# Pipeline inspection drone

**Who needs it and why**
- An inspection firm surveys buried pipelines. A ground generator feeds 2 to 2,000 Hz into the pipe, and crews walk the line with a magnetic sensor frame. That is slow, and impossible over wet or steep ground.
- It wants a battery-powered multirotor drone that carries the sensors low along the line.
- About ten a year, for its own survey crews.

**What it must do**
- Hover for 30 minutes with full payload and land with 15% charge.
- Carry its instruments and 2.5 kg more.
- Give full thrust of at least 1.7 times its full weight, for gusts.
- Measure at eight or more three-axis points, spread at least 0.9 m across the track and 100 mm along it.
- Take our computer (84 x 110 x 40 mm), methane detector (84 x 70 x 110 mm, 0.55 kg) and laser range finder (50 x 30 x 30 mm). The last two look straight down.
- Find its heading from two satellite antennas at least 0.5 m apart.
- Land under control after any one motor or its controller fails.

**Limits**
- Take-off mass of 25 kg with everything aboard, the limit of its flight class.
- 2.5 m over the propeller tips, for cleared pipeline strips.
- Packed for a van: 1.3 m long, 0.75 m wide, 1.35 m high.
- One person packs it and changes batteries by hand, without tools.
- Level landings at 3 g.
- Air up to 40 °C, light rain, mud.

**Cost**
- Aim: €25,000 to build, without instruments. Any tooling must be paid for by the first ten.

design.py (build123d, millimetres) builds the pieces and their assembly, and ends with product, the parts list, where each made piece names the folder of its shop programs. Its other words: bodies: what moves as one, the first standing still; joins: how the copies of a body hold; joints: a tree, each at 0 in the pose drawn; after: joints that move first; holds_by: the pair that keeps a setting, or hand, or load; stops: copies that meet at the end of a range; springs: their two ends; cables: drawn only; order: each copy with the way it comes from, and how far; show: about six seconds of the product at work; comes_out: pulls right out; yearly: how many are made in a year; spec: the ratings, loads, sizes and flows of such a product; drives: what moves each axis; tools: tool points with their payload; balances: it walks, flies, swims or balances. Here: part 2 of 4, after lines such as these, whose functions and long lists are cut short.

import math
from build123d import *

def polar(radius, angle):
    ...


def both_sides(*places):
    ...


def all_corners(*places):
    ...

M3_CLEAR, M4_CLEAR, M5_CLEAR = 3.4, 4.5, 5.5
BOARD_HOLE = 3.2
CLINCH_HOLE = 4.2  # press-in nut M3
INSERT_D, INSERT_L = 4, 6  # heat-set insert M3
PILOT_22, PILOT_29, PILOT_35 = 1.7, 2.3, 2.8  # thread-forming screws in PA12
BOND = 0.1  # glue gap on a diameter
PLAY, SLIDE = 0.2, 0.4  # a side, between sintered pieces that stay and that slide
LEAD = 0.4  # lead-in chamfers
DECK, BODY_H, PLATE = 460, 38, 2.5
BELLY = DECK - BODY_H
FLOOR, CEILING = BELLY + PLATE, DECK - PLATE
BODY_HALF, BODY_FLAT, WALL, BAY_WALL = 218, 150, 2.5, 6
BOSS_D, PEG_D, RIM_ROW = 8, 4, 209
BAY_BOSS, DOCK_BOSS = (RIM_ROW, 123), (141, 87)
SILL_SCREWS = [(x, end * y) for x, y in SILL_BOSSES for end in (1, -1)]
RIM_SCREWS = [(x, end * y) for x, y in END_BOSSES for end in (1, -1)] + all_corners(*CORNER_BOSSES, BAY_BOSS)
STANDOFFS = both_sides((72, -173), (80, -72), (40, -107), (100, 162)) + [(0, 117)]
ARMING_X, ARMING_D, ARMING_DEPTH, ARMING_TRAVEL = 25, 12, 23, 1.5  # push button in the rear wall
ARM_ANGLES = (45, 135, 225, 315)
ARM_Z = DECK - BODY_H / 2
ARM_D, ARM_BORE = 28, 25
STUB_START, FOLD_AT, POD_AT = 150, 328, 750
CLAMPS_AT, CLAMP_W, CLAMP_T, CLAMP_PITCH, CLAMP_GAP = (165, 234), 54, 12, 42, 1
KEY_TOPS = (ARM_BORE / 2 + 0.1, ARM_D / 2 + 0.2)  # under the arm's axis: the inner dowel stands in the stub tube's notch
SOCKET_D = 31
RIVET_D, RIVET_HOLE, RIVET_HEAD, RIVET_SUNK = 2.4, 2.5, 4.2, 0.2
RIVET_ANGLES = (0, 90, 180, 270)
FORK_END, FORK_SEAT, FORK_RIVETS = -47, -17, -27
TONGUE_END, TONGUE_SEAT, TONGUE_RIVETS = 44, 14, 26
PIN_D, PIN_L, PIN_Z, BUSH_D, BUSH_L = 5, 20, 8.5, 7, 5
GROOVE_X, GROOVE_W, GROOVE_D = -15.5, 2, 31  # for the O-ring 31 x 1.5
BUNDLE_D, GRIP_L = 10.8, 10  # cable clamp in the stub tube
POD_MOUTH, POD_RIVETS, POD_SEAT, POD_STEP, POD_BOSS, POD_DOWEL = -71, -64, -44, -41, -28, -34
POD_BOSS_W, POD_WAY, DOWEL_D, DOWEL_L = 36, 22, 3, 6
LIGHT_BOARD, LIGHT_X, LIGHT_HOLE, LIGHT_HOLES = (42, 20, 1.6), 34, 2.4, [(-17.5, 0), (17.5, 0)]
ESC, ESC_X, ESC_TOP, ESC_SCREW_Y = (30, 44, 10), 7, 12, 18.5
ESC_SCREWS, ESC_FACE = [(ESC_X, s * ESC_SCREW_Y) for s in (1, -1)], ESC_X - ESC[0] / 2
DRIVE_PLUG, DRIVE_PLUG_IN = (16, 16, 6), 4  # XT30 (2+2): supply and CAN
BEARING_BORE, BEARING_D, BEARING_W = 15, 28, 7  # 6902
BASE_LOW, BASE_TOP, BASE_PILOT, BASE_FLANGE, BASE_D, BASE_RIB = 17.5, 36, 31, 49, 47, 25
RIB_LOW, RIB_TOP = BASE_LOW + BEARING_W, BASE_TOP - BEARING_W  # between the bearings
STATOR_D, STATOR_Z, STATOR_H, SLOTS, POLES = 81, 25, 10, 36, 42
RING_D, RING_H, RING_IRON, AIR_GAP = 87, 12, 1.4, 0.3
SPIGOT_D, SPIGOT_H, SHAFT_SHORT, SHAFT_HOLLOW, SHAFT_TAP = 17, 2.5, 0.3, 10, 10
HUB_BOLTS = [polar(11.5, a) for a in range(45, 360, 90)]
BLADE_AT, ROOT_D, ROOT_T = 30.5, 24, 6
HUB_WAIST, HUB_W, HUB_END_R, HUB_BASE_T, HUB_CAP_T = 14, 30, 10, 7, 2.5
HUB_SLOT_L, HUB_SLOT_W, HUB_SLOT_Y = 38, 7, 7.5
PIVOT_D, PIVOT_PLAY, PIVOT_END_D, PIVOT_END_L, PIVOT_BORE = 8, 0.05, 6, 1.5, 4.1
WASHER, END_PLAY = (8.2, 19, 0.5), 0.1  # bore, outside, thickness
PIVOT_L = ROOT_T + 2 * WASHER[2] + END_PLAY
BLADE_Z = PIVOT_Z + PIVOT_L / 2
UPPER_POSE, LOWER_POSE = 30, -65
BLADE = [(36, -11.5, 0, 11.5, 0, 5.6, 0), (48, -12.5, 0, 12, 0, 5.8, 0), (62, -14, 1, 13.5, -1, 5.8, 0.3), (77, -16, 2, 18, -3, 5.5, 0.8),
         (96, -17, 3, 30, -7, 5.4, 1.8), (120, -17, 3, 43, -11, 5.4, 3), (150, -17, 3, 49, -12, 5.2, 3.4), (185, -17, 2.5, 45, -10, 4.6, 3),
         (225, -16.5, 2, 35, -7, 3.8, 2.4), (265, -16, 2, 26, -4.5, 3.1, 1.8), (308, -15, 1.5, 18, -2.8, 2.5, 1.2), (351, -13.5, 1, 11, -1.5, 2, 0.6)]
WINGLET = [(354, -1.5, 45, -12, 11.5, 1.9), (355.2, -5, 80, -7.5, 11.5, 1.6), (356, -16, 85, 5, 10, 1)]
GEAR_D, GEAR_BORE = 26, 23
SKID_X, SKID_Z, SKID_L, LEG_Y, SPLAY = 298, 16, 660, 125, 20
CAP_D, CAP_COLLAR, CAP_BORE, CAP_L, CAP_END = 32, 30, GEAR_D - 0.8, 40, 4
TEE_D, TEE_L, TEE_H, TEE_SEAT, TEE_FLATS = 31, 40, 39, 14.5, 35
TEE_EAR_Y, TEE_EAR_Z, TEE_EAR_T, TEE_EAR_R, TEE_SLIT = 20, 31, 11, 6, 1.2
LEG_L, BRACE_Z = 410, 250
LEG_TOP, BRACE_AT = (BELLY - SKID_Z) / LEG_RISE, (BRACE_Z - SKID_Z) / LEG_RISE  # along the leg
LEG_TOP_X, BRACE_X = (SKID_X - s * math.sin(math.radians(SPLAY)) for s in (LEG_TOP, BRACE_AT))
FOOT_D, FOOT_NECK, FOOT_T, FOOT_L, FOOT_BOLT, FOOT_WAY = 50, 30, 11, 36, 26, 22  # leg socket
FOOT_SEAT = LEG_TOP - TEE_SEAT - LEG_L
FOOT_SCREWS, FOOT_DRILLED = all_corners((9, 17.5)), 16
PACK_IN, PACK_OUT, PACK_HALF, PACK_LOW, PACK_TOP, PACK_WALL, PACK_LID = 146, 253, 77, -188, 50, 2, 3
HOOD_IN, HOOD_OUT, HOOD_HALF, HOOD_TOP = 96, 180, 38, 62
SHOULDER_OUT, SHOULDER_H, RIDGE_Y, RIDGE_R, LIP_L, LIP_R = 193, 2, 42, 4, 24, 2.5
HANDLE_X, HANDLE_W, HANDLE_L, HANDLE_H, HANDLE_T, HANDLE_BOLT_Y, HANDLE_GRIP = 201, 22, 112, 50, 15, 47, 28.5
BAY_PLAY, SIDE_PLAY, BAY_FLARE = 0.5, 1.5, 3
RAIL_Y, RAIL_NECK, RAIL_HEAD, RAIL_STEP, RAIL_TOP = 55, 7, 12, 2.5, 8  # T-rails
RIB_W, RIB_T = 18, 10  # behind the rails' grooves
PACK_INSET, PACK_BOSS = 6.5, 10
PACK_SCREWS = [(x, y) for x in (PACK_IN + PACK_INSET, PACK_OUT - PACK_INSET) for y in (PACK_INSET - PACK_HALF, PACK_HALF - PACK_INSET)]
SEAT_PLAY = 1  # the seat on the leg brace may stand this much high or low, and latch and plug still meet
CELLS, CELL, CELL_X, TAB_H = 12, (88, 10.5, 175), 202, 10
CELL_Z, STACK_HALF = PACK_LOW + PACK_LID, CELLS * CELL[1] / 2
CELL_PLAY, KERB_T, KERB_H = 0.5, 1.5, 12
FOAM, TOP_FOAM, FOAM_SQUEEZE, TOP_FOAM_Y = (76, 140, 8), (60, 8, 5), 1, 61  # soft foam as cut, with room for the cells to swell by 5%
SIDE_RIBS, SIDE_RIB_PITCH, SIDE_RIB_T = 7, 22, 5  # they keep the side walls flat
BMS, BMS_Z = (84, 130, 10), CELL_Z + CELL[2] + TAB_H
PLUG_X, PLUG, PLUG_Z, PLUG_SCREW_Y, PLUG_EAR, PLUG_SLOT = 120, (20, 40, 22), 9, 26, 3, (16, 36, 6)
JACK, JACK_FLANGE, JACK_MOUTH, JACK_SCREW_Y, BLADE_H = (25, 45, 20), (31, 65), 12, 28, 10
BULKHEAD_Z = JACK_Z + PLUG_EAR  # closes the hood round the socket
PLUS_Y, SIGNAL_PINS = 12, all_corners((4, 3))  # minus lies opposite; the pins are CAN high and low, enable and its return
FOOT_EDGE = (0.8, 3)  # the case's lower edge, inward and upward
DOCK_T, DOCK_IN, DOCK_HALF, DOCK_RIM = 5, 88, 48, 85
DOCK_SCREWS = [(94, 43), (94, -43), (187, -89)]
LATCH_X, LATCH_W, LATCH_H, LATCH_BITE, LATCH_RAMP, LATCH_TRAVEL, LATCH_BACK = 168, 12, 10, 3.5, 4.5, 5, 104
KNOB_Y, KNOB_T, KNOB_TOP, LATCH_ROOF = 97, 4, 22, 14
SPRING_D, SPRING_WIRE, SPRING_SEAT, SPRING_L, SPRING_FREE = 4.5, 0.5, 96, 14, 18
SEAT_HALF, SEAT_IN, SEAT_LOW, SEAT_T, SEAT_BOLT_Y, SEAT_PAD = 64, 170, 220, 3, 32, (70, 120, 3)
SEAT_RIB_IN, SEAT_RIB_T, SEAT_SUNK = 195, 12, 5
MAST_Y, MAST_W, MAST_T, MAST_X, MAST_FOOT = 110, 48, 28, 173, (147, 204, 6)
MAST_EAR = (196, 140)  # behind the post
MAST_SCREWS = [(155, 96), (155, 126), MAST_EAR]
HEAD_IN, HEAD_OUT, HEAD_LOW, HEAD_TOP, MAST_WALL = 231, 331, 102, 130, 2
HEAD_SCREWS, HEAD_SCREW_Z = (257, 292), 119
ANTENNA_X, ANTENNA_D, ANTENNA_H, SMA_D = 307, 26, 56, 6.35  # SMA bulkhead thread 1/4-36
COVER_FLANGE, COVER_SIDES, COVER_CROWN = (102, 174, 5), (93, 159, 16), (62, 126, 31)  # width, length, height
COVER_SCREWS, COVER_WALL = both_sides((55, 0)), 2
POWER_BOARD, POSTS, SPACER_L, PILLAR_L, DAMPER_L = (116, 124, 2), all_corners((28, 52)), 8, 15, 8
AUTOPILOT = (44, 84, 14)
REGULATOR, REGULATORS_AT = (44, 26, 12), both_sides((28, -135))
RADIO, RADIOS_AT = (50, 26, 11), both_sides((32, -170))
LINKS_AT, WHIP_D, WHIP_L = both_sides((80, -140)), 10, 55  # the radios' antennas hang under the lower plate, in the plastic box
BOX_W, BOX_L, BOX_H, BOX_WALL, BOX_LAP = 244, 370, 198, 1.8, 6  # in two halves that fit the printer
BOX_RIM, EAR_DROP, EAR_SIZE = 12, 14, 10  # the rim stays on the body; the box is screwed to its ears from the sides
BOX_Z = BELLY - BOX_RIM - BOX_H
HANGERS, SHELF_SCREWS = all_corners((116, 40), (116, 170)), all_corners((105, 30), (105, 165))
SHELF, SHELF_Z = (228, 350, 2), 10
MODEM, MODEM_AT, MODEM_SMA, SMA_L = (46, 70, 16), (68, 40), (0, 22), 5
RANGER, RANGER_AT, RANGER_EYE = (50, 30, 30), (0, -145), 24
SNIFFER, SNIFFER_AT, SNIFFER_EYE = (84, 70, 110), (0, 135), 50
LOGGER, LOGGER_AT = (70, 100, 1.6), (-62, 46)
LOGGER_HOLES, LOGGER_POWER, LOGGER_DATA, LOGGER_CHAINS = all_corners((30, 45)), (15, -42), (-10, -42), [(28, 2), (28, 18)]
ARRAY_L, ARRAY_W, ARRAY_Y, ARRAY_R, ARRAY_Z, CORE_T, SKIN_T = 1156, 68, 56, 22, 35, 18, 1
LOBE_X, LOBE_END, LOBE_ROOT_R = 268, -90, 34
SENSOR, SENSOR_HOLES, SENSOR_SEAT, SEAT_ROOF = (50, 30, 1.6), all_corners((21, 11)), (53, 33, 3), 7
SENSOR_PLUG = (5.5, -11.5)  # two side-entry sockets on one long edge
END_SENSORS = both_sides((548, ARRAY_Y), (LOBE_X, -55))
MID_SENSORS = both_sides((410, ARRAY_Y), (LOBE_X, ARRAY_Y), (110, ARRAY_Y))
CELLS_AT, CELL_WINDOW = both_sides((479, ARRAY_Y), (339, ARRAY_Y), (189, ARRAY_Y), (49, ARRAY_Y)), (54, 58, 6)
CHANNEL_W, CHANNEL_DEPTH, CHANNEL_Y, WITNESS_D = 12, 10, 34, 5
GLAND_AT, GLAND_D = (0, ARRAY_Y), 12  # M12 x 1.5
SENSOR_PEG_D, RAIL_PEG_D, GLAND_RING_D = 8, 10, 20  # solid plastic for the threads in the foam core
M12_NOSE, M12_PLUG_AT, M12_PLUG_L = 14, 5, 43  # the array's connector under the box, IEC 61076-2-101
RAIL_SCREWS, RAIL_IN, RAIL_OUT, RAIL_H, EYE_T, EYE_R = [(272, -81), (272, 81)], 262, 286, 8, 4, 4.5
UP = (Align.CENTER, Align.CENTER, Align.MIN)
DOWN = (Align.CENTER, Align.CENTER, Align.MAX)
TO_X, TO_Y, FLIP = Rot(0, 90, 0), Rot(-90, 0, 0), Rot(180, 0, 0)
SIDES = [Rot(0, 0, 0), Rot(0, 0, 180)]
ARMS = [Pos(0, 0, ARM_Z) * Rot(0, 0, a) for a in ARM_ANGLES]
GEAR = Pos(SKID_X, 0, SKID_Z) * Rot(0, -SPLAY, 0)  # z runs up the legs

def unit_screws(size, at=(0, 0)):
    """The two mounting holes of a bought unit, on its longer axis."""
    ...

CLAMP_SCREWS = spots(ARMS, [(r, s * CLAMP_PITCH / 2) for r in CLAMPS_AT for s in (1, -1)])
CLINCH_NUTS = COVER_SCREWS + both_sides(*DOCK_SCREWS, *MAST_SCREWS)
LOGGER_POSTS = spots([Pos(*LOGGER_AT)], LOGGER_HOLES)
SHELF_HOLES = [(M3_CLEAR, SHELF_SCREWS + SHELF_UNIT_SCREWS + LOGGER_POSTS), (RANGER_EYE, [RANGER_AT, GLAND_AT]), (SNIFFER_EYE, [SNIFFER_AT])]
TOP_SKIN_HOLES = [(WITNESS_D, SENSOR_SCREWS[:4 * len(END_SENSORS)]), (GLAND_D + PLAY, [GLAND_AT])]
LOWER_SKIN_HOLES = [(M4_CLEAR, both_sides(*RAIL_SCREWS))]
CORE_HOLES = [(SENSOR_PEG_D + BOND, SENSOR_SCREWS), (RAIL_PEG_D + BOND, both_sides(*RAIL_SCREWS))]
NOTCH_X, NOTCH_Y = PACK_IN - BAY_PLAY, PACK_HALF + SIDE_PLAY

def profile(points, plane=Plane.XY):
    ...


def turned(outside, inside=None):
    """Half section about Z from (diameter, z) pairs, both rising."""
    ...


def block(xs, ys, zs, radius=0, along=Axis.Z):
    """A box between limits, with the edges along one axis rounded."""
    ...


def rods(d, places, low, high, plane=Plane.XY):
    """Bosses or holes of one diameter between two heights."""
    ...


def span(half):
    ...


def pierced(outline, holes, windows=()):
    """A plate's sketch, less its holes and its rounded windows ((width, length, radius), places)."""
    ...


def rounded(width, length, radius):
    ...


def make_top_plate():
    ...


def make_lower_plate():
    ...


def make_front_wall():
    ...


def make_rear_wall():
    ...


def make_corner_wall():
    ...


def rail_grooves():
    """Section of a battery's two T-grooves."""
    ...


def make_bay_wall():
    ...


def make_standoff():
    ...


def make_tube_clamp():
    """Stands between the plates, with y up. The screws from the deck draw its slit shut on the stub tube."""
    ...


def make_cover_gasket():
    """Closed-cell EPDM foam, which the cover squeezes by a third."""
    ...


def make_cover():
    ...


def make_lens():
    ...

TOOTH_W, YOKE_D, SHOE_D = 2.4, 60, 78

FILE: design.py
def make_winding():
    inner, outer = YOKE_D / 2 + 0.5, SHOE_D / 2 - 0.3
    with BuildPart() as coil:
        add(block((inner, outer), span(2.5), (STATOR_Z - 2, STATOR_Z + STATOR_H + 2)))
        add(block((inner, outer), span(TOOTH_W / 2), (STATOR_Z, STATOR_Z + STATOR_H)), mode=Mode.SUBTRACT)
    with BuildPart() as winding:
        revolve(turned([(2 * inner + 8, STATOR_Z - 2.5), (2 * inner + 8, STATOR_Z - 2)], [(2 * inner + 1, STATOR_Z - 2.5), (2 * inner + 1, STATOR_Z - 2)]), Axis.Z)  # the leads that join the coils
        with PolarLocations(0, SLOTS):
            add(coil.part)
    return winding.part


def make_magnet_ring():
    with BuildPart() as ring:
        with BuildSketch(Plane.XY.offset(BASE_TOP - RING_H)):
            Circle((RING_D - 0.05) / 2)
            Circle(RING_D / 2 - RING_IRON, mode=Mode.SUBTRACT)
            with PolarLocations(STATOR_D / 2 + AIR_GAP, POLES):
                Rectangle(2, 4.8, align=(Align.MIN, Align.CENTER))
        extrude(amount=RING_H)
    return ring.part


def make_bearing_inner():
    with BuildPart() as ring:
        revolve(turned([(19.2, 0), (19.2, BEARING_W)], [(BEARING_BORE, 0), (BEARING_BORE, BEARING_W)]), Axis.Z)
    return ring.part


def make_bearing_outer():
    with BuildPart() as ring:
        revolve(turned([(BEARING_D - 0.6, 0), (BEARING_D, 0.3), (BEARING_D, BEARING_W - 0.3), (BEARING_D - 0.6, BEARING_W)], [(19.6, 0), (19.6, BEARING_W)]), Axis.Z)
    return ring.part


# Propellers

PIVOTS = both_sides((BLADE_AT, 0))
PIVOT_SEAT = PIVOT_END_L + 0.2
PIVOT_END = [(PIVOT_END_D - 0.03 - 2 * 0.3, -PIVOT_END_L), (PIVOT_END_D - 0.03, 0.3 - PIVOT_END_L), (PIVOT_END_D - 0.03, 0), (PIVOT_D - PIVOT_PLAY, 0)]
PIVOT_OUTSIDE = PIVOT_END + [(d, PIVOT_L - z) for d, z in PIVOT_END[::-1]]


def hub_outline():
    """Two middle and two end arcs, joined by their tangents."""
    lean = math.degrees(math.acos((HUB_W / 2 - HUB_END_R) / (BLADE_AT - HUB_WAIST)))
    (ax, ay), (bx, by) = polar(HUB_W / 2, lean), polar(HUB_END_R, lean)
    with BuildSketch() as outline:
        SlotCenterToCenter(2 * HUB_WAIST, HUB_W)
        for turn in (0, 180):
            Polygon((HUB_WAIST + ax, -ay), (BLADE_AT + bx, -by), (BLADE_AT + bx, by), (HUB_WAIST + ax, ay), align=None, rotation=turn)
        with Locations(*PIVOTS):
            Circle(HUB_END_R)
    return outline.sketch


def make_hub_base():
    with BuildPart() as hub:
        extrude(pierced(hub_outline(), [(SPIGOT_D, [(0, 0)]), (M3_CLEAR, HUB_BOLTS), (4, PIVOTS)]), HUB_BASE_T)
        add(rods(PIVOT_END_D, PIVOTS, HUB_BASE_T - PIVOT_SEAT, HUB_BASE_T), mode=Mode.SUBTRACT)
    return hub.part


def make_hub_cap():
    with BuildPart() as cap:
        with BuildSketch():
            add(pierced(hub_outline(), [(PIVOT_END_D, PIVOTS)]))
            with Locations((0, HUB_SLOT_Y), (0, -HUB_SLOT_Y)):
                SlotOverall(HUB_SLOT_L, HUB_SLOT_W, mode=Mode.SUBTRACT)
        extrude(amount=HUB_CAP_T)
    return cap.part


def make_pivot_sleeve():
    """The screw clamps it between base and cap, where its ends take the blade's pull of 1.3 kN; the blade swings on it between two washers."""
    with BuildPart() as sleeve:
        revolve(turned(PIVOT_OUTSIDE, [(PIVOT_BORE, -PIVOT_END_L), (PIVOT_BORE, PIVOT_L + PIVOT_END_L)]), Axis.Z)
    return sleeve.part


def make_blade_washer():
    with BuildPart() as washer:
        Cylinder(WASHER[1] / 2, WASHER[2], align=UP)
        Cylinder(WASHER[0] / 2, WASHER[2], align=UP, mode=Mode.SUBTRACT)
    return washer.part


def aerofoil(place, lead, trail, thick, camber):
    """A blade section in the YZ plane of place, with a round nose and a blunt tail."""
    def point(t, side):
        half = thick * 1.3 * math.sqrt(t) * (1 - t) + 0.3 * t
        return place * Pos(0, lead[0] + t * (trail[0] - lead[0]), lead[1] + t * (trail[1] - lead[1]) + 4 * camber * t * (1 - t) + side * half)

    steps = (1, 0.75, 0.5, 0.28, 0.11, 0.025)
    points = [p.position for p in [*(point(t, 1) for t in steps), point(0, 0), *(point(t, -1) for t in steps[::-1])]]
    return Face(Wire([Edge.make_spline(points, parameters=list(range(len(points)))), Edge.make_line(points[-1], points[0])]))


def make_upper_blade():
    """Turns clockwise, seen from above. The origin is its pivot."""
    sections = [aerofoil(Pos(r - BLADE_AT, 0, 0), (y0, z0), (y1, z1), thick, camber) for r, y0, z0, y1, z1, thick, camber in BLADE]
    tip = [aerofoil(Pos(r - BLADE_AT, 0, drop) * Rot(0, turn, 0), (y0, 0.4), (y1, -0.4), thick, 0.3) for r, drop, turn, y0, y1, thick in WINGLET]
    with BuildPart() as blade:
        loft(sections)
        loft([sections[-1], *tip], ruled=True)
        Cylinder(ROOT_D / 2, ROOT_T)
        Cylinder(PIVOT_D / 2, ROOT_T, mode=Mode.SUBTRACT)
    return blade.part


def make_lower_blade():
    with BuildPart() as blade:
        add(make_upper_blade())
        mirror(about=Plane.XZ, mode=Mode.REPLACE)
    return blade.part


# Landing gear

FOOT_OUTSIDE = [(FOOT_NECK - 2 * LEAD, -FOOT_L), (FOOT_NECK, LEAD - FOOT_L), (FOOT_NECK, -FOOT_T), (FOOT_D, -FOOT_T), (FOOT_D, 10)]
FOOT_INSIDE = [(GEAR_D + BOND + 2 * LEAD, -FOOT_L), (GEAR_D + BOND, LEAD - FOOT_L), (GEAR_D + BOND, -FOOT_SEAT), (FOOT_WAY, -FOOT_SEAT), (FOOT_WAY, 10)]
FOOT_FACE = Plane.XY.rotated((0, SPLAY, 0))  # lies against the lower plate


def make_leg_socket():
    with BuildPart() as socket:
        revolve(turned(FOOT_OUTSIDE, FOOT_INSIDE), Axis.Z)
        split(bisect_by=FOOT_FACE, keep=Keep.BOTTOM)
        add(rods(4, FOOT_SCREWS, -FOOT_DRILLED, 0, FOOT_FACE), mode=Mode.SUBTRACT)
        add(rods(M3_CLEAR, [(0, -FOOT_BOLT)], -FOOT_NECK, FOOT_NECK, Plane.YZ), mode=Mode.SUBTRACT)
    return socket.part


TEE_EARS = both_sides((TEE_EAR_Y, TEE_EAR_Z))


def make_tee():
    """One tube runs through along Y; the other is clamped in the slit branch along Z."""
    with BuildPart() as tee:
        Cylinder(TEE_D / 2, TEE_L, rotation=(90, 0, 0))
        add(rods(TEE_D - 0.2, [(0, 0)], 0, TEE_H))
        with BuildSketch(Plane.YZ):
            with Locations((0, TEE_EAR_Z)):
                SlotCenterToCenter(2 * TEE_EAR_Y, 2 * TEE_EAR_R)
        extrude(amount=TEE_EAR_T / 2, both=True)
        add(rods(9, [(0, 0)], -TEE_FLATS / 2, TEE_FLATS / 2, Plane.YZ))
        Cylinder((GEAR_D + PLAY) / 2, TEE_L, rotation=(90, 0, 0), mode=Mode.SUBTRACT)
        revolve(turned([(GEAR_D, TEE_SEAT), (GEAR_D, TEE_H - 0.6), (GEAR_D + 1.2, TEE_H)]), Axis.Z, mode=Mode.SUBTRACT)
        add(block(span(TEE_SLIT / 2), span(TEE_L), (TEE_SEAT + 3, TEE_H)), mode=Mode.SUBTRACT)
        add(rods(M3_CLEAR, TEE_EARS + [(0, 0)], -TEE_D, TEE_D, Plane.YZ), mode=Mode.SUBTRACT)
    return tee.part


def make_skid_cap():
    step = -CAP_L / 2
    outside = [(CAP_COLLAR - 1.6, -CAP_L), (CAP_COLLAR, 0.8 - CAP_L), (CAP_COLLAR, step - 2), (CAP_COLLAR - 1, step - 1), (CAP_D, step + 0.5), (CAP_D, -1.5), (CAP_D - 3, 0)]
    with BuildPart() as cap:
        revolve(turned(outside, [(CAP_BORE, -CAP_L), (CAP_BORE, -CAP_END), (0, -CAP_END), (0, 0)]), Axis.Z)
    return cap.part


def make_array_rail():
    """Hangs on the inner clamp screws of one skid's tees. The origin is on the floor under the body."""
    y, plane = LEG_Y - TEE_EAR_Y, Plane(GEAR * Plane.YZ.location)
    with BuildPart() as rail:
        add(block((RAIL_IN, RAIL_OUT), span(y + EYE_R - 0.5), (ARRAY_Z - RAIL_H, ARRAY_Z), 1))
        with BuildSketch(plane.offset(-TEE_EAR_T / 2)):
            with Locations(*both_sides((y, TEE_EAR_Z - 4.5))):
                SlotCenterToCenter(9, 2 * EYE_R, rotation=90)
        extrude(amount=-EYE_T)
        add(rods(M3_CLEAR, both_sides((y, TEE_EAR_Z)), -TEE_EAR_T, 0, plane), mode=Mode.SUBTRACT)
        add(rods(M4_CLEAR, RAIL_SCREWS, 0, ARRAY_Z), mode=Mode.SUBTRACT)
    return rail.part


# Batteries

def make_battery_case():
    inner, outer, half = PACK_IN + PACK_WALL, PACK_OUT - PACK_WALL, PACK_HALF - PACK_WALL
    roof, ears = PACK_TOP - PACK_LID, [(PLUG_X, s * JACK_SCREW_Y) for s in (1, -1)]
    ridges = both_sides((RIDGE_Y, PACK_TOP + SHOULDER_H))
    with BuildPart() as case:
        add(block((PACK_IN, PACK_OUT), span(PACK_HALF), (PACK_LOW, PACK_TOP), 1.5))
        chamfer(case.edges().group_by(Axis.Z)[0], *FOOT_EDGE, reference=case.faces().sort_by(Axis.Z)[0])
        add(block((PACK_IN, SHOULDER_OUT), span(PACK_HALF), (PACK_TOP - 4, PACK_TOP + SHOULDER_H), 1.5))
        add(rods(2 * RIDGE_R, ridges, PACK_IN, HANDLE_X - HANDLE_W / 2 - 1, Plane.YZ))
        add(rods(2 * LIP_R, both_sides((PACK_HALF - 0.5, roof)), PACK_IN, PACK_IN + LIP_L, Plane.YZ))
        with BuildPart() as hood:
            extrude(profile([(HOOD_IN, DOCK_T + SEAT_PLAY), (PACK_IN + 1, DOCK_T + SEAT_PLAY), (PACK_IN + 1, roof), (HOOD_OUT, roof), (HOOD_OUT, HOOD_TOP), (HOOD_IN, HOOD_TOP)], Plane.XZ), HOOD_HALF, both=True)
            fillet(hood.edges().group_by(Axis.Z)[-1] + hood.edges().filter_by(Axis.Z).group_by(Axis.X)[0], 2.5)
        add(block((inner, outer), span(half), (PACK_LOW, roof)), mode=Mode.SUBTRACT)
        add(block((HOOD_IN + PACK_WALL, PACK_IN), span(HOOD_HALF - PACK_WALL), (0, HOOD_TOP - PACK_LID)), mode=Mode.SUBTRACT)
        add(block((PACK_IN - 1, HOOD_OUT - PACK_WALL), span(HOOD_HALF - PACK_WALL), (BULKHEAD_Z + PACK_WALL, HOOD_TOP - PACK_LID)), mode=Mode.SUBTRACT)  # way for the leads
        add(block((HOOD_IN + 1, PACK_IN + 1), span(HOOD_HALF - 1), (BULKHEAD_Z, BULKHEAD_Z + PACK_WALL)))
        add(rods(BOSS_D, ears, BULKHEAD_Z, BULKHEAD_Z + 10))
        add(block((PLUG_X - JACK[0] / 2 - PLAY, PLUG_X + JACK[0] / 2 + PLAY), span(JACK[1] / 2 + PLAY), (BULKHEAD_Z, BULKHEAD_Z + PACK_WALL), 2), mode=Mode.SUBTRACT)
        add(rods(PILOT_29, ears, BULKHEAD_Z, BULKHEAD_Z + 8), mode=Mode.SUBTRACT)
        add(rods(PILOT_22, ridges, PACK_IN, PACK_IN + 8, Plane.YZ), mode=Mode.SUBTRACT)
        add(rods(PACK_BOSS, PACK_SCREWS, CELL_Z, CELL_Z + 16))
        add(rods(PILOT_29, PACK_SCREWS, CELL_Z, CELL_Z + 12), mode=Mode.SUBTRACT)
        for s in (1, -1):
            add(block((inner - 1, PACK_IN + RIB_T), (s * RAIL_Y - RIB_W / 2, s * RAIL_Y + RIB_W / 2), (PACK_LOW, 2)))
            add(block((CELL_X + CELL[0] / 2 + CELL_PLAY, outer + 1), (s * 30 - 1, s * 30 + 1), (CELL_Z + 20, roof + 1)))  # ribs that steady the cells
            add(block((CELL_X - TOP_FOAM[0] / 2, CELL_X + TOP_FOAM[0] / 2), (s * TOP_FOAM_Y - 1, s * TOP_FOAM_Y + 1), (BMS_Z + BMS[2] + TOP_FOAM[2] - FOAM_SQUEEZE, roof + 1)))  # and hold down their board
            for z in (CELL_Z + SIDE_RIB_PITCH * (k + 1) for k in range(SIDE_RIBS)):
                rib = [(s * half, z - 3), (s * (half - SIDE_RIB_T), z), (s * (half - SIDE_RIB_T), z + 1.5), (s * half, z + 1.5)]
                extrude(profile(rib, Plane.YZ.offset(inner)), outer - inner)
            add(rods(16, [(HANDLE_X, s * HANDLE_BOLT_Y)], roof - 1, roof + 1))
            add(block((LATCH_X - 9, LATCH_X + 9), (s * (PACK_HALF - 7), s * (half + 1)), (-5, LATCH_H + 4)))
            add(block((LATCH_X - LATCH_W / 2 - 1, LATCH_X + LATCH_W / 2 + 1), (s * (PACK_HALF - LATCH_BITE - 1), s * PACK_HALF), (-SEAT_PLAY, LATCH_H + SLIDE + SEAT_PLAY)), mode=Mode.SUBTRACT)
        extrude(Pos(0, 0, PACK_LOW) * rail_grooves(), -PACK_LOW - 1, mode=Mode.SUBTRACT)
        add(rods(M5_CLEAR, [(HANDLE_X, s * HANDLE_BOLT_Y) for s in (1, -1)], roof - 2, HOOD_TOP), mode=Mode.SUBTRACT)
        add(block((HANDLE_X - HANDLE_W / 2 - PLAY, SHOULDER_OUT), span(HANDLE_L / 2 + PLAY), (PACK_TOP, HOOD_TOP)), mode=Mode.SUBTRACT)
    return case.part


def make_battery_floor():
    """Its two kerbs hold the cells by their edges, and leave the stack free to swell."""
    x = CELL[0] / 2 + CELL_PLAY
    with BuildPart() as floor:
        add(block((PACK_IN + PACK_WALL + PLAY, PACK_OUT - PACK_WALL - PLAY), span(PACK_HALF - PACK_WALL - PLAY), (PACK_LOW, CELL_Z)))
        for s in (1, -1):
            add(block((CELL_X + s * x, CELL_X + s * (x + KERB_T)), span(STACK_HALF if s > 0 else RAIL_Y - RIB_W / 2 - 1), (CELL_Z, CELL_Z + KERB_H)))
            add(block((PACK_IN, PACK_IN + RIB_T + PLAY), (s * RAIL_Y - RIB_W / 2 - PLAY, s * RAIL_Y + RIB_W / 2 + PLAY), (PACK_LOW, CELL_Z)), mode=Mode.SUBTRACT)
        add(rods(M3_CLEAR, PACK_SCREWS, PACK_LOW, CELL_Z), mode=Mode.SUBTRACT)
    return floor.part


def make_battery_handle():
    bolts = [(0, s * HANDLE_BOLT_Y) for s in (1, -1)]
    with BuildPart() as handle:
        with BuildSketch(Plane.YZ):
            RectangleRounded(HANDLE_L, 2 * HANDLE_H, 28)
            RectangleRounded(HANDLE_L - 2 * HANDLE_T - 6, 2 * (HANDLE_H - HANDLE_T), 17, mode=Mode.SUBTRACT)
        extrude(amount=HANDLE_W / 2, both=True)
        fillet(handle.faces().filter_by(Axis.X).edges(), 6)
        split(bisect_by=Plane.XY)
        add(rods(M5_CLEAR, bolts, 0, HANDLE_H), mode=Mode.SUBTRACT)
        add(rods(9.5, bolts, HANDLE_GRIP, HANDLE_H), mode=Mode.SUBTRACT)
    return handle.part


def make_cell_pad():
    with BuildPart() as pad:
        extrude(rounded(*FOAM[:2], 5), FOAM[2])
    return pad.part


def make_manager_pad():
    with BuildPart() as pad:
        extrude(rounded(*TOP_FOAM[:2], 2), TOP_FOAM[2])
    return pad.part


def make_battery_seat():
    top = DECK + PACK_LOW - SEAT_PAD[2]
    bolts = both_sides((SEAT_BOLT_Y, BRACE_Z))
    with BuildPart() as seat:
        add(block((SEAT_IN, PACK_OUT), span(SEAT_HALF), (top - SEAT_T, top)))
        add(block((PACK_OUT - SEAT_T, PACK_OUT), span(SEAT_HALF), (SEAT_LOW, top + SEAT_PAD[2] - 0.5)))
        for y, _ in bolts:
            cheek = [(SEAT_RIB_IN, top - 1), (SEAT_RIB_IN, BRACE_Z - 18), (PACK_OUT - 1, SEAT_LOW), (PACK_OUT - 1, top - 1)]
            extrude(profile(cheek, Plane.XZ.offset(-y)), SEAT_RIB_T / 2, both=True)
        add(rods(GEAR_D + PLAY, [(BRACE_X, BRACE_Z)], -SEAT_HALF, SEAT_HALF, Plane.XZ), mode=Mode.SUBTRACT)
        add(rods(M4_CLEAR, bolts, SEAT_RIB_IN, PACK_OUT, Plane.YZ), mode=Mode.SUBTRACT)
        add(rods(8, bolts, PACK_OUT - SEAT_SUNK, PACK_OUT, Plane.YZ), mode=Mode.SUBTRACT)
    return seat.part


def make_seat_pad():
    with BuildPart() as pad:
        extrude(rounded(*SEAT_PAD[:2], 5), SEAT_PAD[2])
    return pad.part

def make_right_dock():
    """Guides the battery through the deck, carries its plug and houses its latch."""
    ears, back = [(PLUG_X, s * PLUG_SCREW_Y) for s in (1, -1)], SPRING_SEAT + SPRING_L
    bosses = [(DOCK_BOSS[0], s * DOCK_BOSS[1]) for s in (1, -1)]
    with BuildPart() as dock:
        add(block((DOCK_IN, NOTCH_X), span(DOCK_HALF), (0, DOCK_T), 6))
        add(block((DOCK_BOSS[0] - 5, BODY_HALF), span(DOCK_RIM), (0, DOCK_T), 3))
        add(rods(10, bosses, 0, DOCK_T))
        add(block((LATCH_X, DOCK_SCREWS[2][0] + 6), (DOCK_SCREWS[2][1] - 6, -NOTCH_Y), (0, DOCK_T), 4))
        add(block((PLUG_X - PLUG[0] / 2 - 1, PLUG_X + PLUG[0] / 2 + 1), span(PLUG_SCREW_Y + 5), (0, PLUG_Z), 3))
        add(block((NOTCH_X, PACK_OUT), span(NOTCH_Y), (0, DOCK_T)), mode=Mode.SUBTRACT)
        for z, flare in ((1, 0), (DOCK_T, BAY_FLARE)):
            with BuildSketch(Plane.XY.offset(z)):
                with Locations((NOTCH_X - flare, 0)):
                    Rectangle(PACK_OUT - PACK_IN, 2 * (NOTCH_Y + flare), align=(Align.MIN, Align.CENTER))
        loft(mode=Mode.SUBTRACT)
        housing = [(-back - 2.5, 0), (-NOTCH_Y, 0), (-NOTCH_Y, LATCH_ROOF - BAY_FLARE), (-NOTCH_Y - BAY_FLARE, LATCH_ROOF), (-back, LATCH_ROOF), (-back - 2.5, LATCH_ROOF - 2.5)]
        extrude(profile(housing, Plane.YZ.offset(LATCH_X)), LATCH_W / 2 + 3, both=True)
        add(block((LATCH_X - LATCH_W / 2 - SLIDE, LATCH_X + LATCH_W / 2 + SLIDE), (-back, -NOTCH_Y), (0, LATCH_H + SLIDE + PLAY)), mode=Mode.SUBTRACT)
        add(block((LATCH_X - LATCH_W / 2 - SLIDE, LATCH_X + LATCH_W / 2 + SLIDE), (-KNOB_Y - KNOB_T - LATCH_TRAVEL, -KNOB_Y), (0, LATCH_ROOF)), mode=Mode.SUBTRACT)
        add(block((PLUG_X - PLUG_SLOT[0] / 2, PLUG_X + PLUG_SLOT[0] / 2), span(PLUG_SLOT[1] / 2), (0, PLUG_Z), PLUG_SLOT[2]), mode=Mode.SUBTRACT)
        add(rods(PILOT_29, ears, 0, PLUG_Z), mode=Mode.SUBTRACT)
        add(rods(M3_CLEAR, DOCK_SCREWS + bosses, 0, DOCK_T), mode=Mode.SUBTRACT)
    return dock.part


def make_left_dock():
    with BuildPart() as dock:
        add(make_right_dock())
        mirror(about=Plane.YZ, mode=Mode.REPLACE)
    return dock.part


def make_latch_bolt():
    """The descending battery pushes it back by its ramp; its flat underside then holds the battery down."""
    nose = LATCH_BITE - PACK_HALF
    with BuildPart() as bolt:
        extrude(profile([(nose, 0), (nose, 0.5), (nose - LATCH_RAMP, LATCH_H), (-LATCH_BACK, LATCH_H), (-LATCH_BACK, 0)], Plane.YZ), LATCH_W / 2, both=True)
        add(block(span(LATCH_W / 2), (-KNOB_Y - KNOB_T, -KNOB_Y), (LATCH_H - 1, KNOB_TOP), 0.8, Axis.X))
        add(rods(SPRING_D + 0.4, [(0, LATCH_H / 2)], SPRING_SEAT, LATCH_BACK, Plane.XZ), mode=Mode.SUBTRACT)
    return bolt.part


def make_latch_spring():
    with BuildPart() as spring:
        Cylinder(SPRING_D / 2, SPRING_L, align=UP)
        Cylinder(SPRING_D / 2 - SPRING_WIRE, SPRING_L, align=UP, mode=Mode.SUBTRACT)
    return spring.part


# Masts

def make_right_mast():
    foot_in, foot_out, foot_t = MAST_FOOT
    lean = (HEAD_IN - MAST_X) / (HEAD_LOW - foot_t)
    middle, inset = Plane.XZ.offset(-MAST_Y), MAST_WALL + PLAY
    front = MAST_Y - MAST_W / 2

    def post(wall, low, high):
        return profile([(MAST_X + lean * (z - foot_t) + x, z) for x, z in ((wall, low), (MAST_T - wall, low), (MAST_T - wall, high), (wall, high))], middle)

    with BuildPart() as mast:
        add(block((foot_in, foot_out), (front, front + MAST_W), (0, foot_t), 4))
        add(block((MAST_EAR[0] - 10, foot_out), (MAST_Y, MAST_EAR[1] + 5), (0, foot_t), 4))
        extrude(post(0, foot_t - 1, HEAD_LOW), MAST_W / 2, both=True)
        add(block((HEAD_IN + inset, HEAD_OUT - inset), (front + inset, front + MAST_W - inset), (HEAD_LOW, HEAD_TOP - MAST_WALL)))
        add(block((HEAD_IN, HEAD_OUT), (front + 7, front + MAST_W - 7), (HEAD_LOW + MAST_WALL, HEAD_TOP)), mode=Mode.SUBTRACT)
        extrude(post(5, 0, HEAD_LOW + MAST_WALL), MAST_W / 2 - 9, both=True, mode=Mode.SUBTRACT)  # way for the coaxial lead
        with BuildSketch(Plane((MAST_X + lean * 42, front, foot_t + 42), (0, 1, 0), (lean, 0, 1))):
            Polygon((-1, -1), (9, -1), (-1, 9), align=None, rotation=-90)
        extrude(amount=54, mode=Mode.SUBTRACT)  # stopped chamfer
        add(rods(M3_CLEAR, MAST_SCREWS, 0, foot_t), mode=Mode.SUBTRACT)
        add(rods(PILOT_22, [(x, HEAD_SCREW_Z) for x in HEAD_SCREWS], -front - MAST_W, -front, Plane.XZ), mode=Mode.SUBTRACT)
    return mast.part


def make_left_mast():
    with BuildPart() as mast:
        add(make_right_mast())
        mirror(about=Plane.YZ, mode=Mode.REPLACE)
    return mast.part


def make_mast_head():
    """A cap over the top of the mast; y is measured from the mast's middle."""
    with BuildPart() as head:
        add(block((HEAD_IN, HEAD_OUT), span(MAST_W / 2), (HEAD_LOW, HEAD_TOP), 1))
        add(block((HEAD_IN + MAST_WALL, HEAD_OUT - MAST_WALL), span(MAST_W / 2 - MAST_WALL), (HEAD_LOW, HEAD_TOP - MAST_WALL)), mode=Mode.SUBTRACT)
        add(rods(SMA_D + 0.15, [(ANTENNA_X, 0)], HEAD_LOW, HEAD_TOP), mode=Mode.SUBTRACT)
        add(rods(2.5, [(x, HEAD_SCREW_Z) for x in HEAD_SCREWS], -MAST_W, MAST_W, Plane.XZ), mode=Mode.SUBTRACT)
    return head.part


# Payload box

def payload_shell(end):
    """The half of the box toward y = end, open at the top and at y = 0."""
    x, y = BOX_W / 2, end * BOX_L / 2
    hangers, posts = ([p for p in places if p[1] * end > 0] for places in (HANGERS, SHELF_SCREWS))
    with BuildPart() as shell:
        add(block(span(x), (0, y), (0, BOX_H)))
        add(block(span(x - BOX_WALL), (0, y - end * BOX_WALL), (BOX_WALL, BOX_H)), mode=Mode.SUBTRACT)
        for u, v in hangers:  # a rib runs down the wall under each screw
            side = math.copysign(1, u)
            add(block((side * (x - 5), side * (x - 1)), (v - 1, v + 1), (1, BOX_H - EAR_DROP - 1)))
            add(rods(M3_CLEAR, [(v, BOX_H - EAR_DROP / 2)], u, side * x, Plane.YZ), mode=Mode.SUBTRACT)
        add(rods(BOSS_D, posts, 1, SHELF_Z))
        add(rods(PILOT_29, posts, 1.5, SHELF_Z), mode=Mode.SUBTRACT)
        with BuildSketch():
            with Locations(*both_sides((60, end * 100))):
                with GridLocations(8, 1, 6, 1):
                    SlotOverall(40, 3, rotation=90)  # vents
        extrude(amount=BOX_WALL, mode=Mode.SUBTRACT)
    return shell.part


def make_front_shell():
    x, lap = BOX_W / 2 - BOX_WALL - PLAY, 1.5
    with BuildPart() as shell:
        add(payload_shell(-1))
        with BuildPart() as tongue:
            add(block(span(x), (-BOX_LAP, BOX_LAP), (BOX_WALL + PLAY, BOX_H - 1)))
            add(block(span(x + 1), (-BOX_LAP, -PLAY), (1, BOX_H - 1)))
            add(block(span(x - lap), (-BOX_LAP, BOX_LAP), (BOX_WALL + PLAY + lap, BOX_H)), mode=Mode.SUBTRACT)
        add(rods(RANGER_EYE + 6, [RANGER_AT], 0, BOX_WALL), mode=Mode.SUBTRACT)
    return shell.part


def make_rear_shell():
    with BuildPart() as shell:
        add(payload_shell(1))
        add(rods(GLAND_D + PLAY, [GLAND_AT], 0, BOX_WALL), mode=Mode.SUBTRACT)
        add(rods(SNIFFER_EYE + 6, [SNIFFER_AT], 0, BOX_WALL), mode=Mode.SUBTRACT)
    return shell.part


def make_box_rim():
    x, y, hangers = BOX_W / 2, BOX_L / 2, [place for place in HANGERS if place[1] > 0]
    face = x - BOX_WALL
    ear = [(face - EAR_SIZE, BOX_RIM), (face - EAR_SIZE, -EAR_DROP), (face - 1, -EAR_DROP), (face, 2 - EAR_DROP), (face, BOX_RIM)]
    with BuildPart() as rim:
        add(block(span(x), (0, y), (0, BOX_RIM)))
        add(block(span(x - 3), (0, y - 3), (0, BOX_RIM)), mode=Mode.SUBTRACT)
        for u, v in hangers:
            side = math.copysign(1, u)
            extrude(profile([(side * a, z) for a, z in ear], Plane.XZ.offset(-v)), EAR_SIZE / 2, both=True)
            add(rods(INSERT_D, [(v, -EAR_DROP / 2)], side * (face - INSERT_L - 1.5), side * face, Plane.YZ), mode=Mode.SUBTRACT)
        add(rods(PILOT_35, hangers, 0, BOX_RIM), mode=Mode.SUBTRACT)
    return rim.part


def make_payload_shelf():
    with BuildPart() as shelf:
        extrude(pierced(rounded(*SHELF[:2], 6), SHELF_HOLES), SHELF[2])
    return shelf.part



def array_outline():
    with BuildSketch() as outline:
        with Locations((0, ARRAY_Y)):
            Rectangle(ARRAY_L, ARRAY_W)
        with Locations(*both_sides((LOBE_X, LOBE_END))):
            Rectangle(ARRAY_W, ARRAY_Y - LOBE_END, align=(Align.CENTER, Align.MIN))
        fillet(outline.vertices().group_by(Axis.Y)[1].sort_by(Axis.X)[1:-1], LOBE_ROOT_R)
        fillet(outline.vertices().group_by(Axis.Y)[0] + outline.vertices().filter_by(lambda v: abs(v.X) > ARRAY_L / 2 - 1), ARRAY_R)
    return outline.sketch


def make_array_top_skin():
    with BuildPart() as skin:
        extrude(pierced(array_outline(), TOP_SKIN_HOLES), SKIN_T)
    return skin.part


def make_array_lower_skin():
    with BuildPart() as skin:
        extrude(pierced(array_outline(), LOWER_SKIN_HOLES), SKIN_T)
    return skin.part


CHANNEL_END = END_SENSORS[0][0]
CHANNELS = [((-CHANNEL_END, CHANNEL_Y), (CHANNEL_END, CHANNEL_Y)), (GLAND_AT, (GLAND_AT[0], CHANNEL_Y))] + [
    ((x + s * SENSOR_PLUG[0], CHANNEL_Y), (x + s * SENSOR_PLUG[0], y)) for x, y in END_SENSORS[1::2] for s in (1, -1)]


def make_array_core():
    with BuildPart() as core:
        extrude(pierced(array_outline(), CORE_HOLES, [(CELL_WINDOW, CELLS_AT)]), CORE_T)
        with BuildSketch():
            with Locations(*END_SENSORS, *MID_SENSORS):
                RectangleRounded(*SENSOR_SEAT)
        extrude(amount=CORE_T - SEAT_ROOF, mode=Mode.SUBTRACT)
        with BuildSketch():
            for a, b in CHANNELS:
                SlotCenterPoint(((a[0] + b[0]) / 2, (a[1] + b[1]) / 2), b, CHANNEL_W)
        extrude(amount=CHANNEL_DEPTH, mode=Mode.SUBTRACT)
        add(rods(GLAND_RING_D + BOND, [GLAND_AT], CHANNEL_DEPTH, CORE_T), mode=Mode.SUBTRACT)
    return core.part


def thread_peg(d, hole, length):
    """Solid plastic, bonded into the foam core to hold a thread."""
    with BuildPart() as peg:
        revolve(turned([(d, 0), (d, length)], [(hole, 0), (hole, length)]), Axis.Z)
    return peg.part


def make_sensor_peg():
    return thread_peg(SENSOR_PEG_D, 3, SEAT_ROOF)


def make_rail_peg():
    return thread_peg(RAIL_PEG_D, 4, CORE_T)


def make_gland_ring():
    return thread_peg(GLAND_RING_D, GLAND_D, CORE_T - CHANNEL_DEPTH)


# Circuit boards

def bare_board(size, hole, places):
    with BuildPart() as board:
        extrude(pierced(rounded(*size[:2], 2), [(hole, places)]), size[2])
    return board.part


def make_power_board():
    return bare_board(POWER_BOARD, BOARD_HOLE, POSTS)


def make_light_board():
    return bare_board(LIGHT_BOARD, LIGHT_HOLE, LIGHT_HOLES)


def make_sensor_board():
    return bare_board(SENSOR, BOARD_HOLE, SENSOR_HOLES)


def make_acquisition_board():
    return bare_board(LOGGER, BOARD_HOLE, LOGGER_HOLES)


# Bought units

def boxed_unit(size, eye=0):
    """A cased module with two M3 holes in its underside, and a window there if it looks down."""
    with BuildPart() as unit:
        Box(*size, align=UP)
        fillet(unit.edges().filter_by(Axis.Z), 3)
        chamfer(unit.edges().group_by(Axis.Z)[-1], 1)
        add(rods(3, unit_screws(size), 0, 6), mode=Mode.SUBTRACT)
        if eye:
            Cylinder(eye / 2 - 1, 8, align=DOWN)
            with Locations((0, 0, -8)):
                Cylinder(eye / 2 - 3, 1, align=UP, mode=Mode.SUBTRACT)
    return unit.part


def make_modem():
    with BuildPart() as modem:
        add(boxed_unit(MODEM))
        add(rods(SMA_D, [MODEM_SMA], MODEM[2], MODEM[2] + SMA_L))
    return modem.part


def make_autopilot():
    with BuildPart() as unit:
        Box(*AUTOPILOT, align=UP)
        fillet(unit.edges().filter_by(Axis.Z), 4)
        chamfer(unit.edges().group_by(Axis.Z)[-1], 2)
    return unit.part


def make_speed_controller():
    with BuildPart() as esc:
        with Locations((ESC_X, 0)):
            Box(*ESC, align=DOWN)
        fillet(esc.edges().filter_by(Axis.Z), 3)
        add(rods(3.2, ESC_SCREWS, -ESC[2], 0), mode=Mode.SUBTRACT)
        add(Pos(ESC_FACE, 0, -ESC[2] / 2) * make_drive_plug(), mode=Mode.SUBTRACT)  # its socket
    return esc.part


def make_drive_plug():
    with BuildPart() as plug:
        add(block((DRIVE_PLUG_IN - DRIVE_PLUG[0], DRIVE_PLUG_IN), span(DRIVE_PLUG[1] / 2), span(DRIVE_PLUG[2] / 2)))
        chamfer(plug.edges().filter_by(Axis.X).group_by(Axis.Y)[0], 1.5)  # its key
    return plug.part


def make_cell():
    with BuildPart() as cell:
        add(block(span(CELL[0] / 2), span(CELL[1] / 2), (0, CELL[2]), 2))
        with Locations(*[(x, 0, CELL[2]) for x in (-22, 22)]):
            Box(25, 0.6, TAB_H, align=UP)
    return cell.part


def make_battery_manager():
    with BuildPart() as board:
        Box(*BMS, align=UP)
        fillet(board.edges().filter_by(Axis.Z), 3)
    return board.part


BLADES = [(0, PLUS_Y), (0, -PLUS_Y)]


def make_dock_plug():
    """Its contacts lie sunk in narrow slots, so an empty dock is safe to touch with the other battery on."""
    with BuildPart() as plug:
        add(block(span(PLUG[0] / 2), span(PLUG[1] / 2), (0, PLUG[2]), 2))
        chamfer(plug.edges().group_by(Axis.Z)[-1], 1.5)
        add(block(span(6), span(PLUG_SCREW_Y + 4.5), (0, PLUG_EAR), 2))
        add(rods(3.2, [(0, s * PLUG_SCREW_Y) for s in (1, -1)], 0, PLUG_EAR), mode=Mode.SUBTRACT)
        with Locations(*[(x, y, PLUG[2]) for x, y in BLADES]):
            Box(14.6, 1.8, BLADE_H + 1, align=DOWN, mode=Mode.SUBTRACT)
        add(rods(2.4, SIGNAL_PINS, PLUG[2] - BLADE_H - 1, PLUG[2]), mode=Mode.SUBTRACT)
    return plug.part


def make_battery_socket():
    """Two blades and four pins in a shroud, dead until the enable pins are joined. Its flange closes the hood."""
    with BuildPart() as socket:
        add(block(span(JACK[0] / 2), span(JACK[1] / 2), (0, JACK[2]), 2))
        add(block(span(JACK_FLANGE[0] / 2), span(JACK_FLANGE[1] / 2), (0, PLUG_EAR), 3))
        add(rods(3.2, [(0, s * JACK_SCREW_Y) for s in (1, -1)], 0, PLUG_EAR), mode=Mode.SUBTRACT)
        add(block(span(PLUG[0] / 2 + SLIDE), span(PLUG[1] / 2 + SLIDE), (0, JACK_MOUTH), 2), mode=Mode.SUBTRACT)
        with Locations(*[(x, y, JACK_MOUTH) for x, y in BLADES]):
            Box(14, 1.5, BLADE_H, align=DOWN)
        add(rods(2, SIGNAL_PINS, JACK_MOUTH - BLADE_H, JACK_MOUTH))
    return socket.part


def make_whip():
    with BuildPart() as whip:
        Cylinder(WHIP_D / 2, WHIP_L, align=UP)
        fillet(whip.edges().group_by(Axis.Z)[-1], 3)
        Cylinder(SMA_D / 2, SMA_L + 1, align=UP, mode=Mode.SUBTRACT)
    return whip.part


def make_array_socket():
    with BuildPart() as socket:
        add(rods(GLAND_D, [(0, 0)], -8, M12_NOSE))
        add(key_socket(15, 3.5, 3.5))
    return socket.part


def make_array_plug():
    with BuildPart() as plug:
        revolve(turned([(15, 0), (15, 12), (14, 12), (14, 30), (8, M12_PLUG_L)]), Axis.Z)
        Cylinder(GLAND_D / 2, M12_NOSE - M12_PLUG_AT + 1, align=UP, mode=Mode.SUBTRACT)
    return plug.part


def make_antenna():
    with BuildPart() as antenna:
        Cylinder(ANTENNA_D / 2, ANTENNA_H, align=UP)
        fillet(antenna.edges().group_by(Axis.Z)[-1], 1.5)
        Cylinder(SMA_D / 2, 8, align=UP, mode=Mode.SUBTRACT)
        Cylinder(6, 2, align=UP, mode=Mode.SUBTRACT)  # recess over the socket's nut
    return antenna.part


def make_antenna_socket():
    with BuildPart() as socket:
        Box(9, 9, 12, align=DOWN)
        Cylinder(SMA_D / 2, 9, align=UP)
        add(rods(4.5, [(0, -8)], -14, 0, Plane.YZ))
    return socket.part


def make_arming_switch():
    with BuildPart() as switch:
        revolve(turned([(10, -18), (10, -12), (ARMING_D, -12), (ARMING_D, 0), (14, 0), (14, 0.7), (12.4, 1.5)], [(0, -18), (0, -2.6), (9.2, -2.6), (9.2, 1.5)]), Axis.Z)
        with Locations(*[(x, y, -18) for x, y in all_corners((2.5, 2))]):
            Box(0.5, 2.2, ARMING_DEPTH - 18, align=DOWN)
    return switch.part


def make_arming_button():
    with BuildPart() as button:
        revolve(turned([(9, -1), (9, 1.5), (8.4, 1.8)]), Axis.Z)
    return button.part


def panel_nut(d, across, high):
    with BuildPart() as nut:
        add(key_socket(across, 0, high))
        Cylinder(d / 2, high, align=DOWN, mode=Mode.SUBTRACT)
    return nut.part


def make_gland():
    with BuildPart() as gland:
        revolve(turned([(GLAND_D, -8), (GLAND_D, 5.5), (16.7, 5.5), (16.7, 17), (12, 22)]), Axis.Z)
        with BuildSketch():
            RegularPolygon(7.5, 6, major_radius=False)
        extrude(amount=3.5)
        Cylinder(3.5, 60, mode=Mode.SUBTRACT)
    return gland.part


def grommet(hole, panel, rim, lip):
    with BuildPart() as ring:
        low, flange = -panel - lip, hole + rim
        revolve(turned([(flange, low), (flange, -panel), (hole, -panel), (hole, 0), (flange, 0), (flange, lip)], [(hole - rim, low), (hole - rim, lip)]), Axis.Z)
    return ring.part


def make_cable_clamp():
    """Grips an arm's leads in the end of its stub tube, so that the fold doesn't pull on their plugs."""
    with BuildPart() as clamp:
        revolve(turned([(ARM_BORE - 1, 0), (ARM_BORE + 0.6, 1), (ARM_BORE + 0.6, GRIP_L - 1), (ARM_BORE - 1, GRIP_L)], [(BUNDLE_D, 0), (BUNDLE_D, GRIP_L)]), Axis.Z)
    return clamp.part


def make_damper():
    with BuildPart() as damper:
        revolve(turned([(3, -5), (3, 0), (8, 0), (8, 1.5), (7, DAMPER_L / 2), (8, DAMPER_L - 1.5), (8, DAMPER_L)], [(0, -5), (0, DAMPER_L - 5), (3, DAMPER_L - 5), (3, DAMPER_L)]), Axis.Z)
    return damper.part


def make_o_ring():
    with BuildPart() as ring:
        Torus(GROOVE_D / 2 + 0.75, 0.75)
    return ring.part


def make_bush():
    with BuildPart() as bush:
        revolve(turned([(BUSH_D - 0.4, 0), (BUSH_D, 0.6), (BUSH_D, BUSH_L - 0.6), (BUSH_D - 0.4, BUSH_L)], [(PIN_D + 0.04, 0), (PIN_D + 0.04, BUSH_L)]), Axis.Z)
    return bush.part


def make_rivet():
    grip = (SOCKET_D - ARM_BORE) / 2 - RIVET_SUNK + 0.15
    sink = (RIVET_HEAD - RIVET_D) / 2
    with BuildPart() as rivet:
        revolve(turned([(2.6, -grip - 2.2), (3.4, -grip - 0.6), (RIVET_D, -grip), (RIVET_D, -sink), (RIVET_HEAD, 0)], [(0, -grip - 2.2), (0, -0.8), (1.4, -0.8), (1.4, 0)]), Axis.Z)
    return rivet.part


# Standard fasteners

def shank(d, length):
    return [(0.77 * d, -length), (d, 0.12 * d - length)]


def key_socket(across, top, depth):
    with BuildPart() as socket:
        with BuildSketch(Plane.XY.offset(top)):
            RegularPolygon(across / 2, 6, major_radius=False)
        extrude(amount=-depth)
    return socket.part


def button_screw(d, length):
    head, high, key = {3: (5.7, 1.65, 2), 4: (7.6, 2.2, 2.5), 5: (9.5, 2.75, 3)}[d]
    with BuildPart() as screw:
        revolve(turned(shank(d, length) + [(d, 0), (head, 0), (head, 0.15 * high), (0.9 * head, 0.4 * high), (0.68 * head, 0.78 * high), (0.42 * head, high)]), Axis.Z)
        add(key_socket(key, high, 0.6 * high), mode=Mode.SUBTRACT)
    return screw.part


def cap_screw(d, length):
    head, key = {3: (5.5, 2.5), 4: (7, 3), 5: (8.5, 4)}[d]
    with BuildPart() as screw:
        revolve(turned(shank(d, length) + [(d, 0), (head, 0), (head, 0.9 * d), (0.9 * head, d)]), Axis.Z)
        add(key_socket(key, d, 0.55 * d), mode=Mode.SUBTRACT)
    return screw.part


def sunk_screw(d, length):
    with BuildPart() as screw:
        revolve(turned(shank(d, length) + [(d, -0.62 * d), (2.24 * d, 0)]), Axis.Z)
        add(key_socket(2.5, 0, 1.7), mode=Mode.SUBTRACT)
    return screw.part


def tapping_screw(d, length):
    head, high = 1.9 * d, 0.83 * d
    with BuildPart() as screw:
        revolve(turned([(0.2 * d, -length), (d, 0.8 * d - length), (d, 0), (head, 0), (head, 0.58 * high), (0.66 * head, high)]), Axis.Z)
        with Locations((0, 0, high)):
            for turn in (0, 90):
                Box(0.5 * head, 0.2 * d, high, rotation=(0, 0, turn), mode=Mode.SUBTRACT)
    return screw.part


def lock_nut(d):
    across, hexagon, high = {3: (5.5, 2.4, 4), 4: (7, 3.2, 5), 5: (8, 4.7, 6.2)}[d]
    with BuildPart() as nut:
        add(key_socket(across, hexagon, hexagon))
        revolve(turned([(0.94 * across, hexagon), (0.8 * across, high)]), Axis.Z)
        Cylinder(d / 2, high, align=UP, mode=Mode.SUBTRACT)
    return nut.part


def make_clinch_nut():
    with BuildPart() as nut:
        revolve(turned([(CLINCH_HOLE, -0.9), (CLINCH_HOLE, 0), (6.3, 0), (6.3, 1.5)], [(3, -0.9), (3, 1.5)]), Axis.Z)
    return nut.part


def make_insert():
    with BuildPart() as insert:
        Cylinder(INSERT_D / 2, INSERT_L, align=DOWN)
        Cylinder(1.5, INSERT_L, align=DOWN, mode=Mode.SUBTRACT)
    return insert.part


def dowel(d, length):
    with BuildPart() as pin:
        Cylinder(d / 2, length, align=UP)
        chamfer(pin.edges().filter_by(GeomType.CIRCLE), 0.1 * d)
    return pin.part


def hexagon_standoff(length, stud=0):
    with BuildPart() as post:
        add(key_socket(5.5, length, length))
        if stud:
            Cylinder(1.5, stud, align=DOWN)
        add(rods(3, [(0, 0)], length - (stud or length), length), mode=Mode.SUBTRACT)
    return post.part


# Places

def at(places, z, turn=Rot()):
    return [Pos(x, y, z) * turn for x, y in places]


def within(frames, places):
    return [frame * place for frame in frames for place in places]


def copies(piece, places):
    return [place * piece for place in places]


FOLDS, PODS = within(ARMS, [Pos(FOLD_AT, 0, 0)]), within(ARMS, [Pos(POD_AT, 0, 0)])
MOTORS = within(PODS, [Rot(), FLIP])  # upper, then lower, arm by arm
ROTORS = within(PODS, [Rot(0, 0, UPPER_POSE), Rot(0, 0, LOWER_POSE) * FLIP])
BLADE_SEATS = within(SIDES, [Pos(BLADE_AT, 0, BLADE_Z)])
BEARINGS = within(MOTORS, [Pos(0, 0, z) for z in (BASE_LOW, RIB_TOP)])
LINKS = [Pos(*place, 0) * side * FLIP for place, side in zip(LINKS_AT, SIDES)]
RIVETS = [Pos(x, 0, 0) * Rot(a, 0, 0) * Pos(0, 0, SOCKET_D / 2 - RIVET_SUNK) for x in (FOLD_AT + FORK_RIVETS, FOLD_AT + TONGUE_RIVETS, POD_AT + POD_RIVETS) for a in RIVET_ANGLES]
CLAMP_SEATS = [Pos(r, 0, 0) * Plane.YZ.location for r in CLAMPS_AT]
FACE_OUT = Plane.YZ.location  # z along x, x along y
LIGHT_BACK = Pos(LIGHT_X - LIGHT_BOARD[2], 0, 0) * FACE_OUT
GEARS, PACKS = within(SIDES, [GEAR]), within(SIDES, [Pos(0, 0, DECK)])
LEGS = within(GEARS, [Pos(0, LEG_Y, 0), Pos(0, -LEG_Y, 0)])
TEES = within(GEARS, [Pos(0, s * LEG_Y, 0) * place for s in (1, -1) for place in (Pos(), Pos(0, 0, BRACE_AT) * Rot(s * 90, 0, 0))])  # skid tee, then brace tee, leg by leg
RAIL_EARS = [(0, -1), (2, 1), (4, -1), (6, 1)]  # the tees' ears that also carry an array rail
PLAIN_EARS = [(k, s) for k in range(len(TEES)) for s in (1, -1) if (k, s) not in RAIL_EARS]
INWARD = Rot(0, -90, 0)
HEADS = [Pos(0, MAST_Y, DECK) * side for side in SIDES]
LATCHES = at(both_sides((LATCH_X, 0)), DECK + PLAY / 2)
SHELF_TOP, CORE_Z = BOX_Z + SHELF_Z + SHELF[2], ARRAY_Z + SKIN_T
ARMING = Pos(ARMING_X, BODY_HALF, ARM_Z) * TO_Y
BOX_EARS = within(SIDES, [Pos(0, y, BOX_Z + BOX_H - EAR_DROP / 2) * (TO_X if x > 0 else INWARD) for x, y in HANGERS if y > 0])  # z points out of the box
SENSOR_Z = CORE_Z + CORE_T - SEAT_ROOF
SENSOR_SEATS = [Pos(x, y, SENSOR_Z) * SIDES[y > 0] * FLIP for x, y in END_SENSORS + MID_SENSORS]  # parts down, sockets toward the channel


def ears(which, x, turn):
    return [TEES[k] * Pos(x, s * TEE_EAR_Y, TEE_EAR_Z) * turn for k, s in which]


if __name__ == "__main__":
    m3x6, m3x8, m3x10, m4x10 = button_screw(3, 6), button_screw(3, 8), button_screw(3, 10), button_screw(4, 10)
    tapper, small_tapper, m3_nut = tapping_screw(2.9, 9.5), tapping_screw(2.2, 6.5), lock_nut(3)
    lens, regulator, radio, whip, pin = make_lens(), boxed_unit(REGULATOR), boxed_unit(RADIO), make_whip(), dowel(DOWEL_D, DOWEL_L)
    assembly = Compound(children=[
        Pos(0, 0, BELLY) * make_lower_plate(),  # Lower plate-1
        Pos(0, 0, CEILING) * make_top_plate(),  # Top plate-1
        Pos(0, 0, FLOOR) * SIDES[1] * make_front_wall(),  # Front wall-1
        Pos(0, 0, FLOOR) * make_rear_wall(),  # Rear wall-1
        *copies(make_corner_wall(), [Pos(0, 0, FLOOR) * Rot(0, 0, a - 45) for a in ARM_ANGLES]),  # Corner wall
        *copies(make_bay_wall(), within(SIDES, [Pos(0, 0, FLOOR)])),  # Bay wall
        *copies(tapper, at(RIM_SCREWS, DECK)),  # Rim screw
        *copies(tapper, at(SILL_SCREWS, BELLY, FLIP)),  # Sill screw
        *copies(make_standoff(), at(STANDOFFS, FLOOR)),  # Standoff
        *copies(m3x8, at(STANDOFFS, BELLY, FLIP) + at(STANDOFFS, DECK)),  # Standoff screw
        *copies(make_clinch_nut(), at(CLINCH_NUTS, CEILING, FLIP)),  # Clinch nut
        *copies(make_tube_clamp(), within(ARMS, CLAMP_SEATS)),  # Tube clamp
        *copies(pin, within(ARMS, [Pos(r, 0, -top - DOWEL_L) for r, top in zip(CLAMPS_AT, KEY_TOPS)])),  # Clamp dowel
        *copies(m4x10, at(CLAMP_SCREWS, BELLY, FLIP)),  # Belly screw
        *copies(button_screw(4, 25), at(CLAMP_SCREWS, DECK)),  # Clamp screw
        Pos(0, 0, DECK) * make_cover(),  # Cover-1
        Pos(0, 0, DECK) * make_cover_gasket(),  # Cover gasket-1
        *copies(m3x10, at(COVER_SCREWS, DECK + COVER_FLANGE[2])),  # Cover screw
        *copies(hexagon_standoff(SPACER_L), at(POSTS, FLOOR) + at(LOGGER_POSTS, SHELF_TOP)),  # Board spacer
        *copies(m3x6, at(POSTS, BELLY, FLIP) + at(LOGGER_POSTS, BOX_Z + SHELF_Z, FLIP)),  # Spacer screw
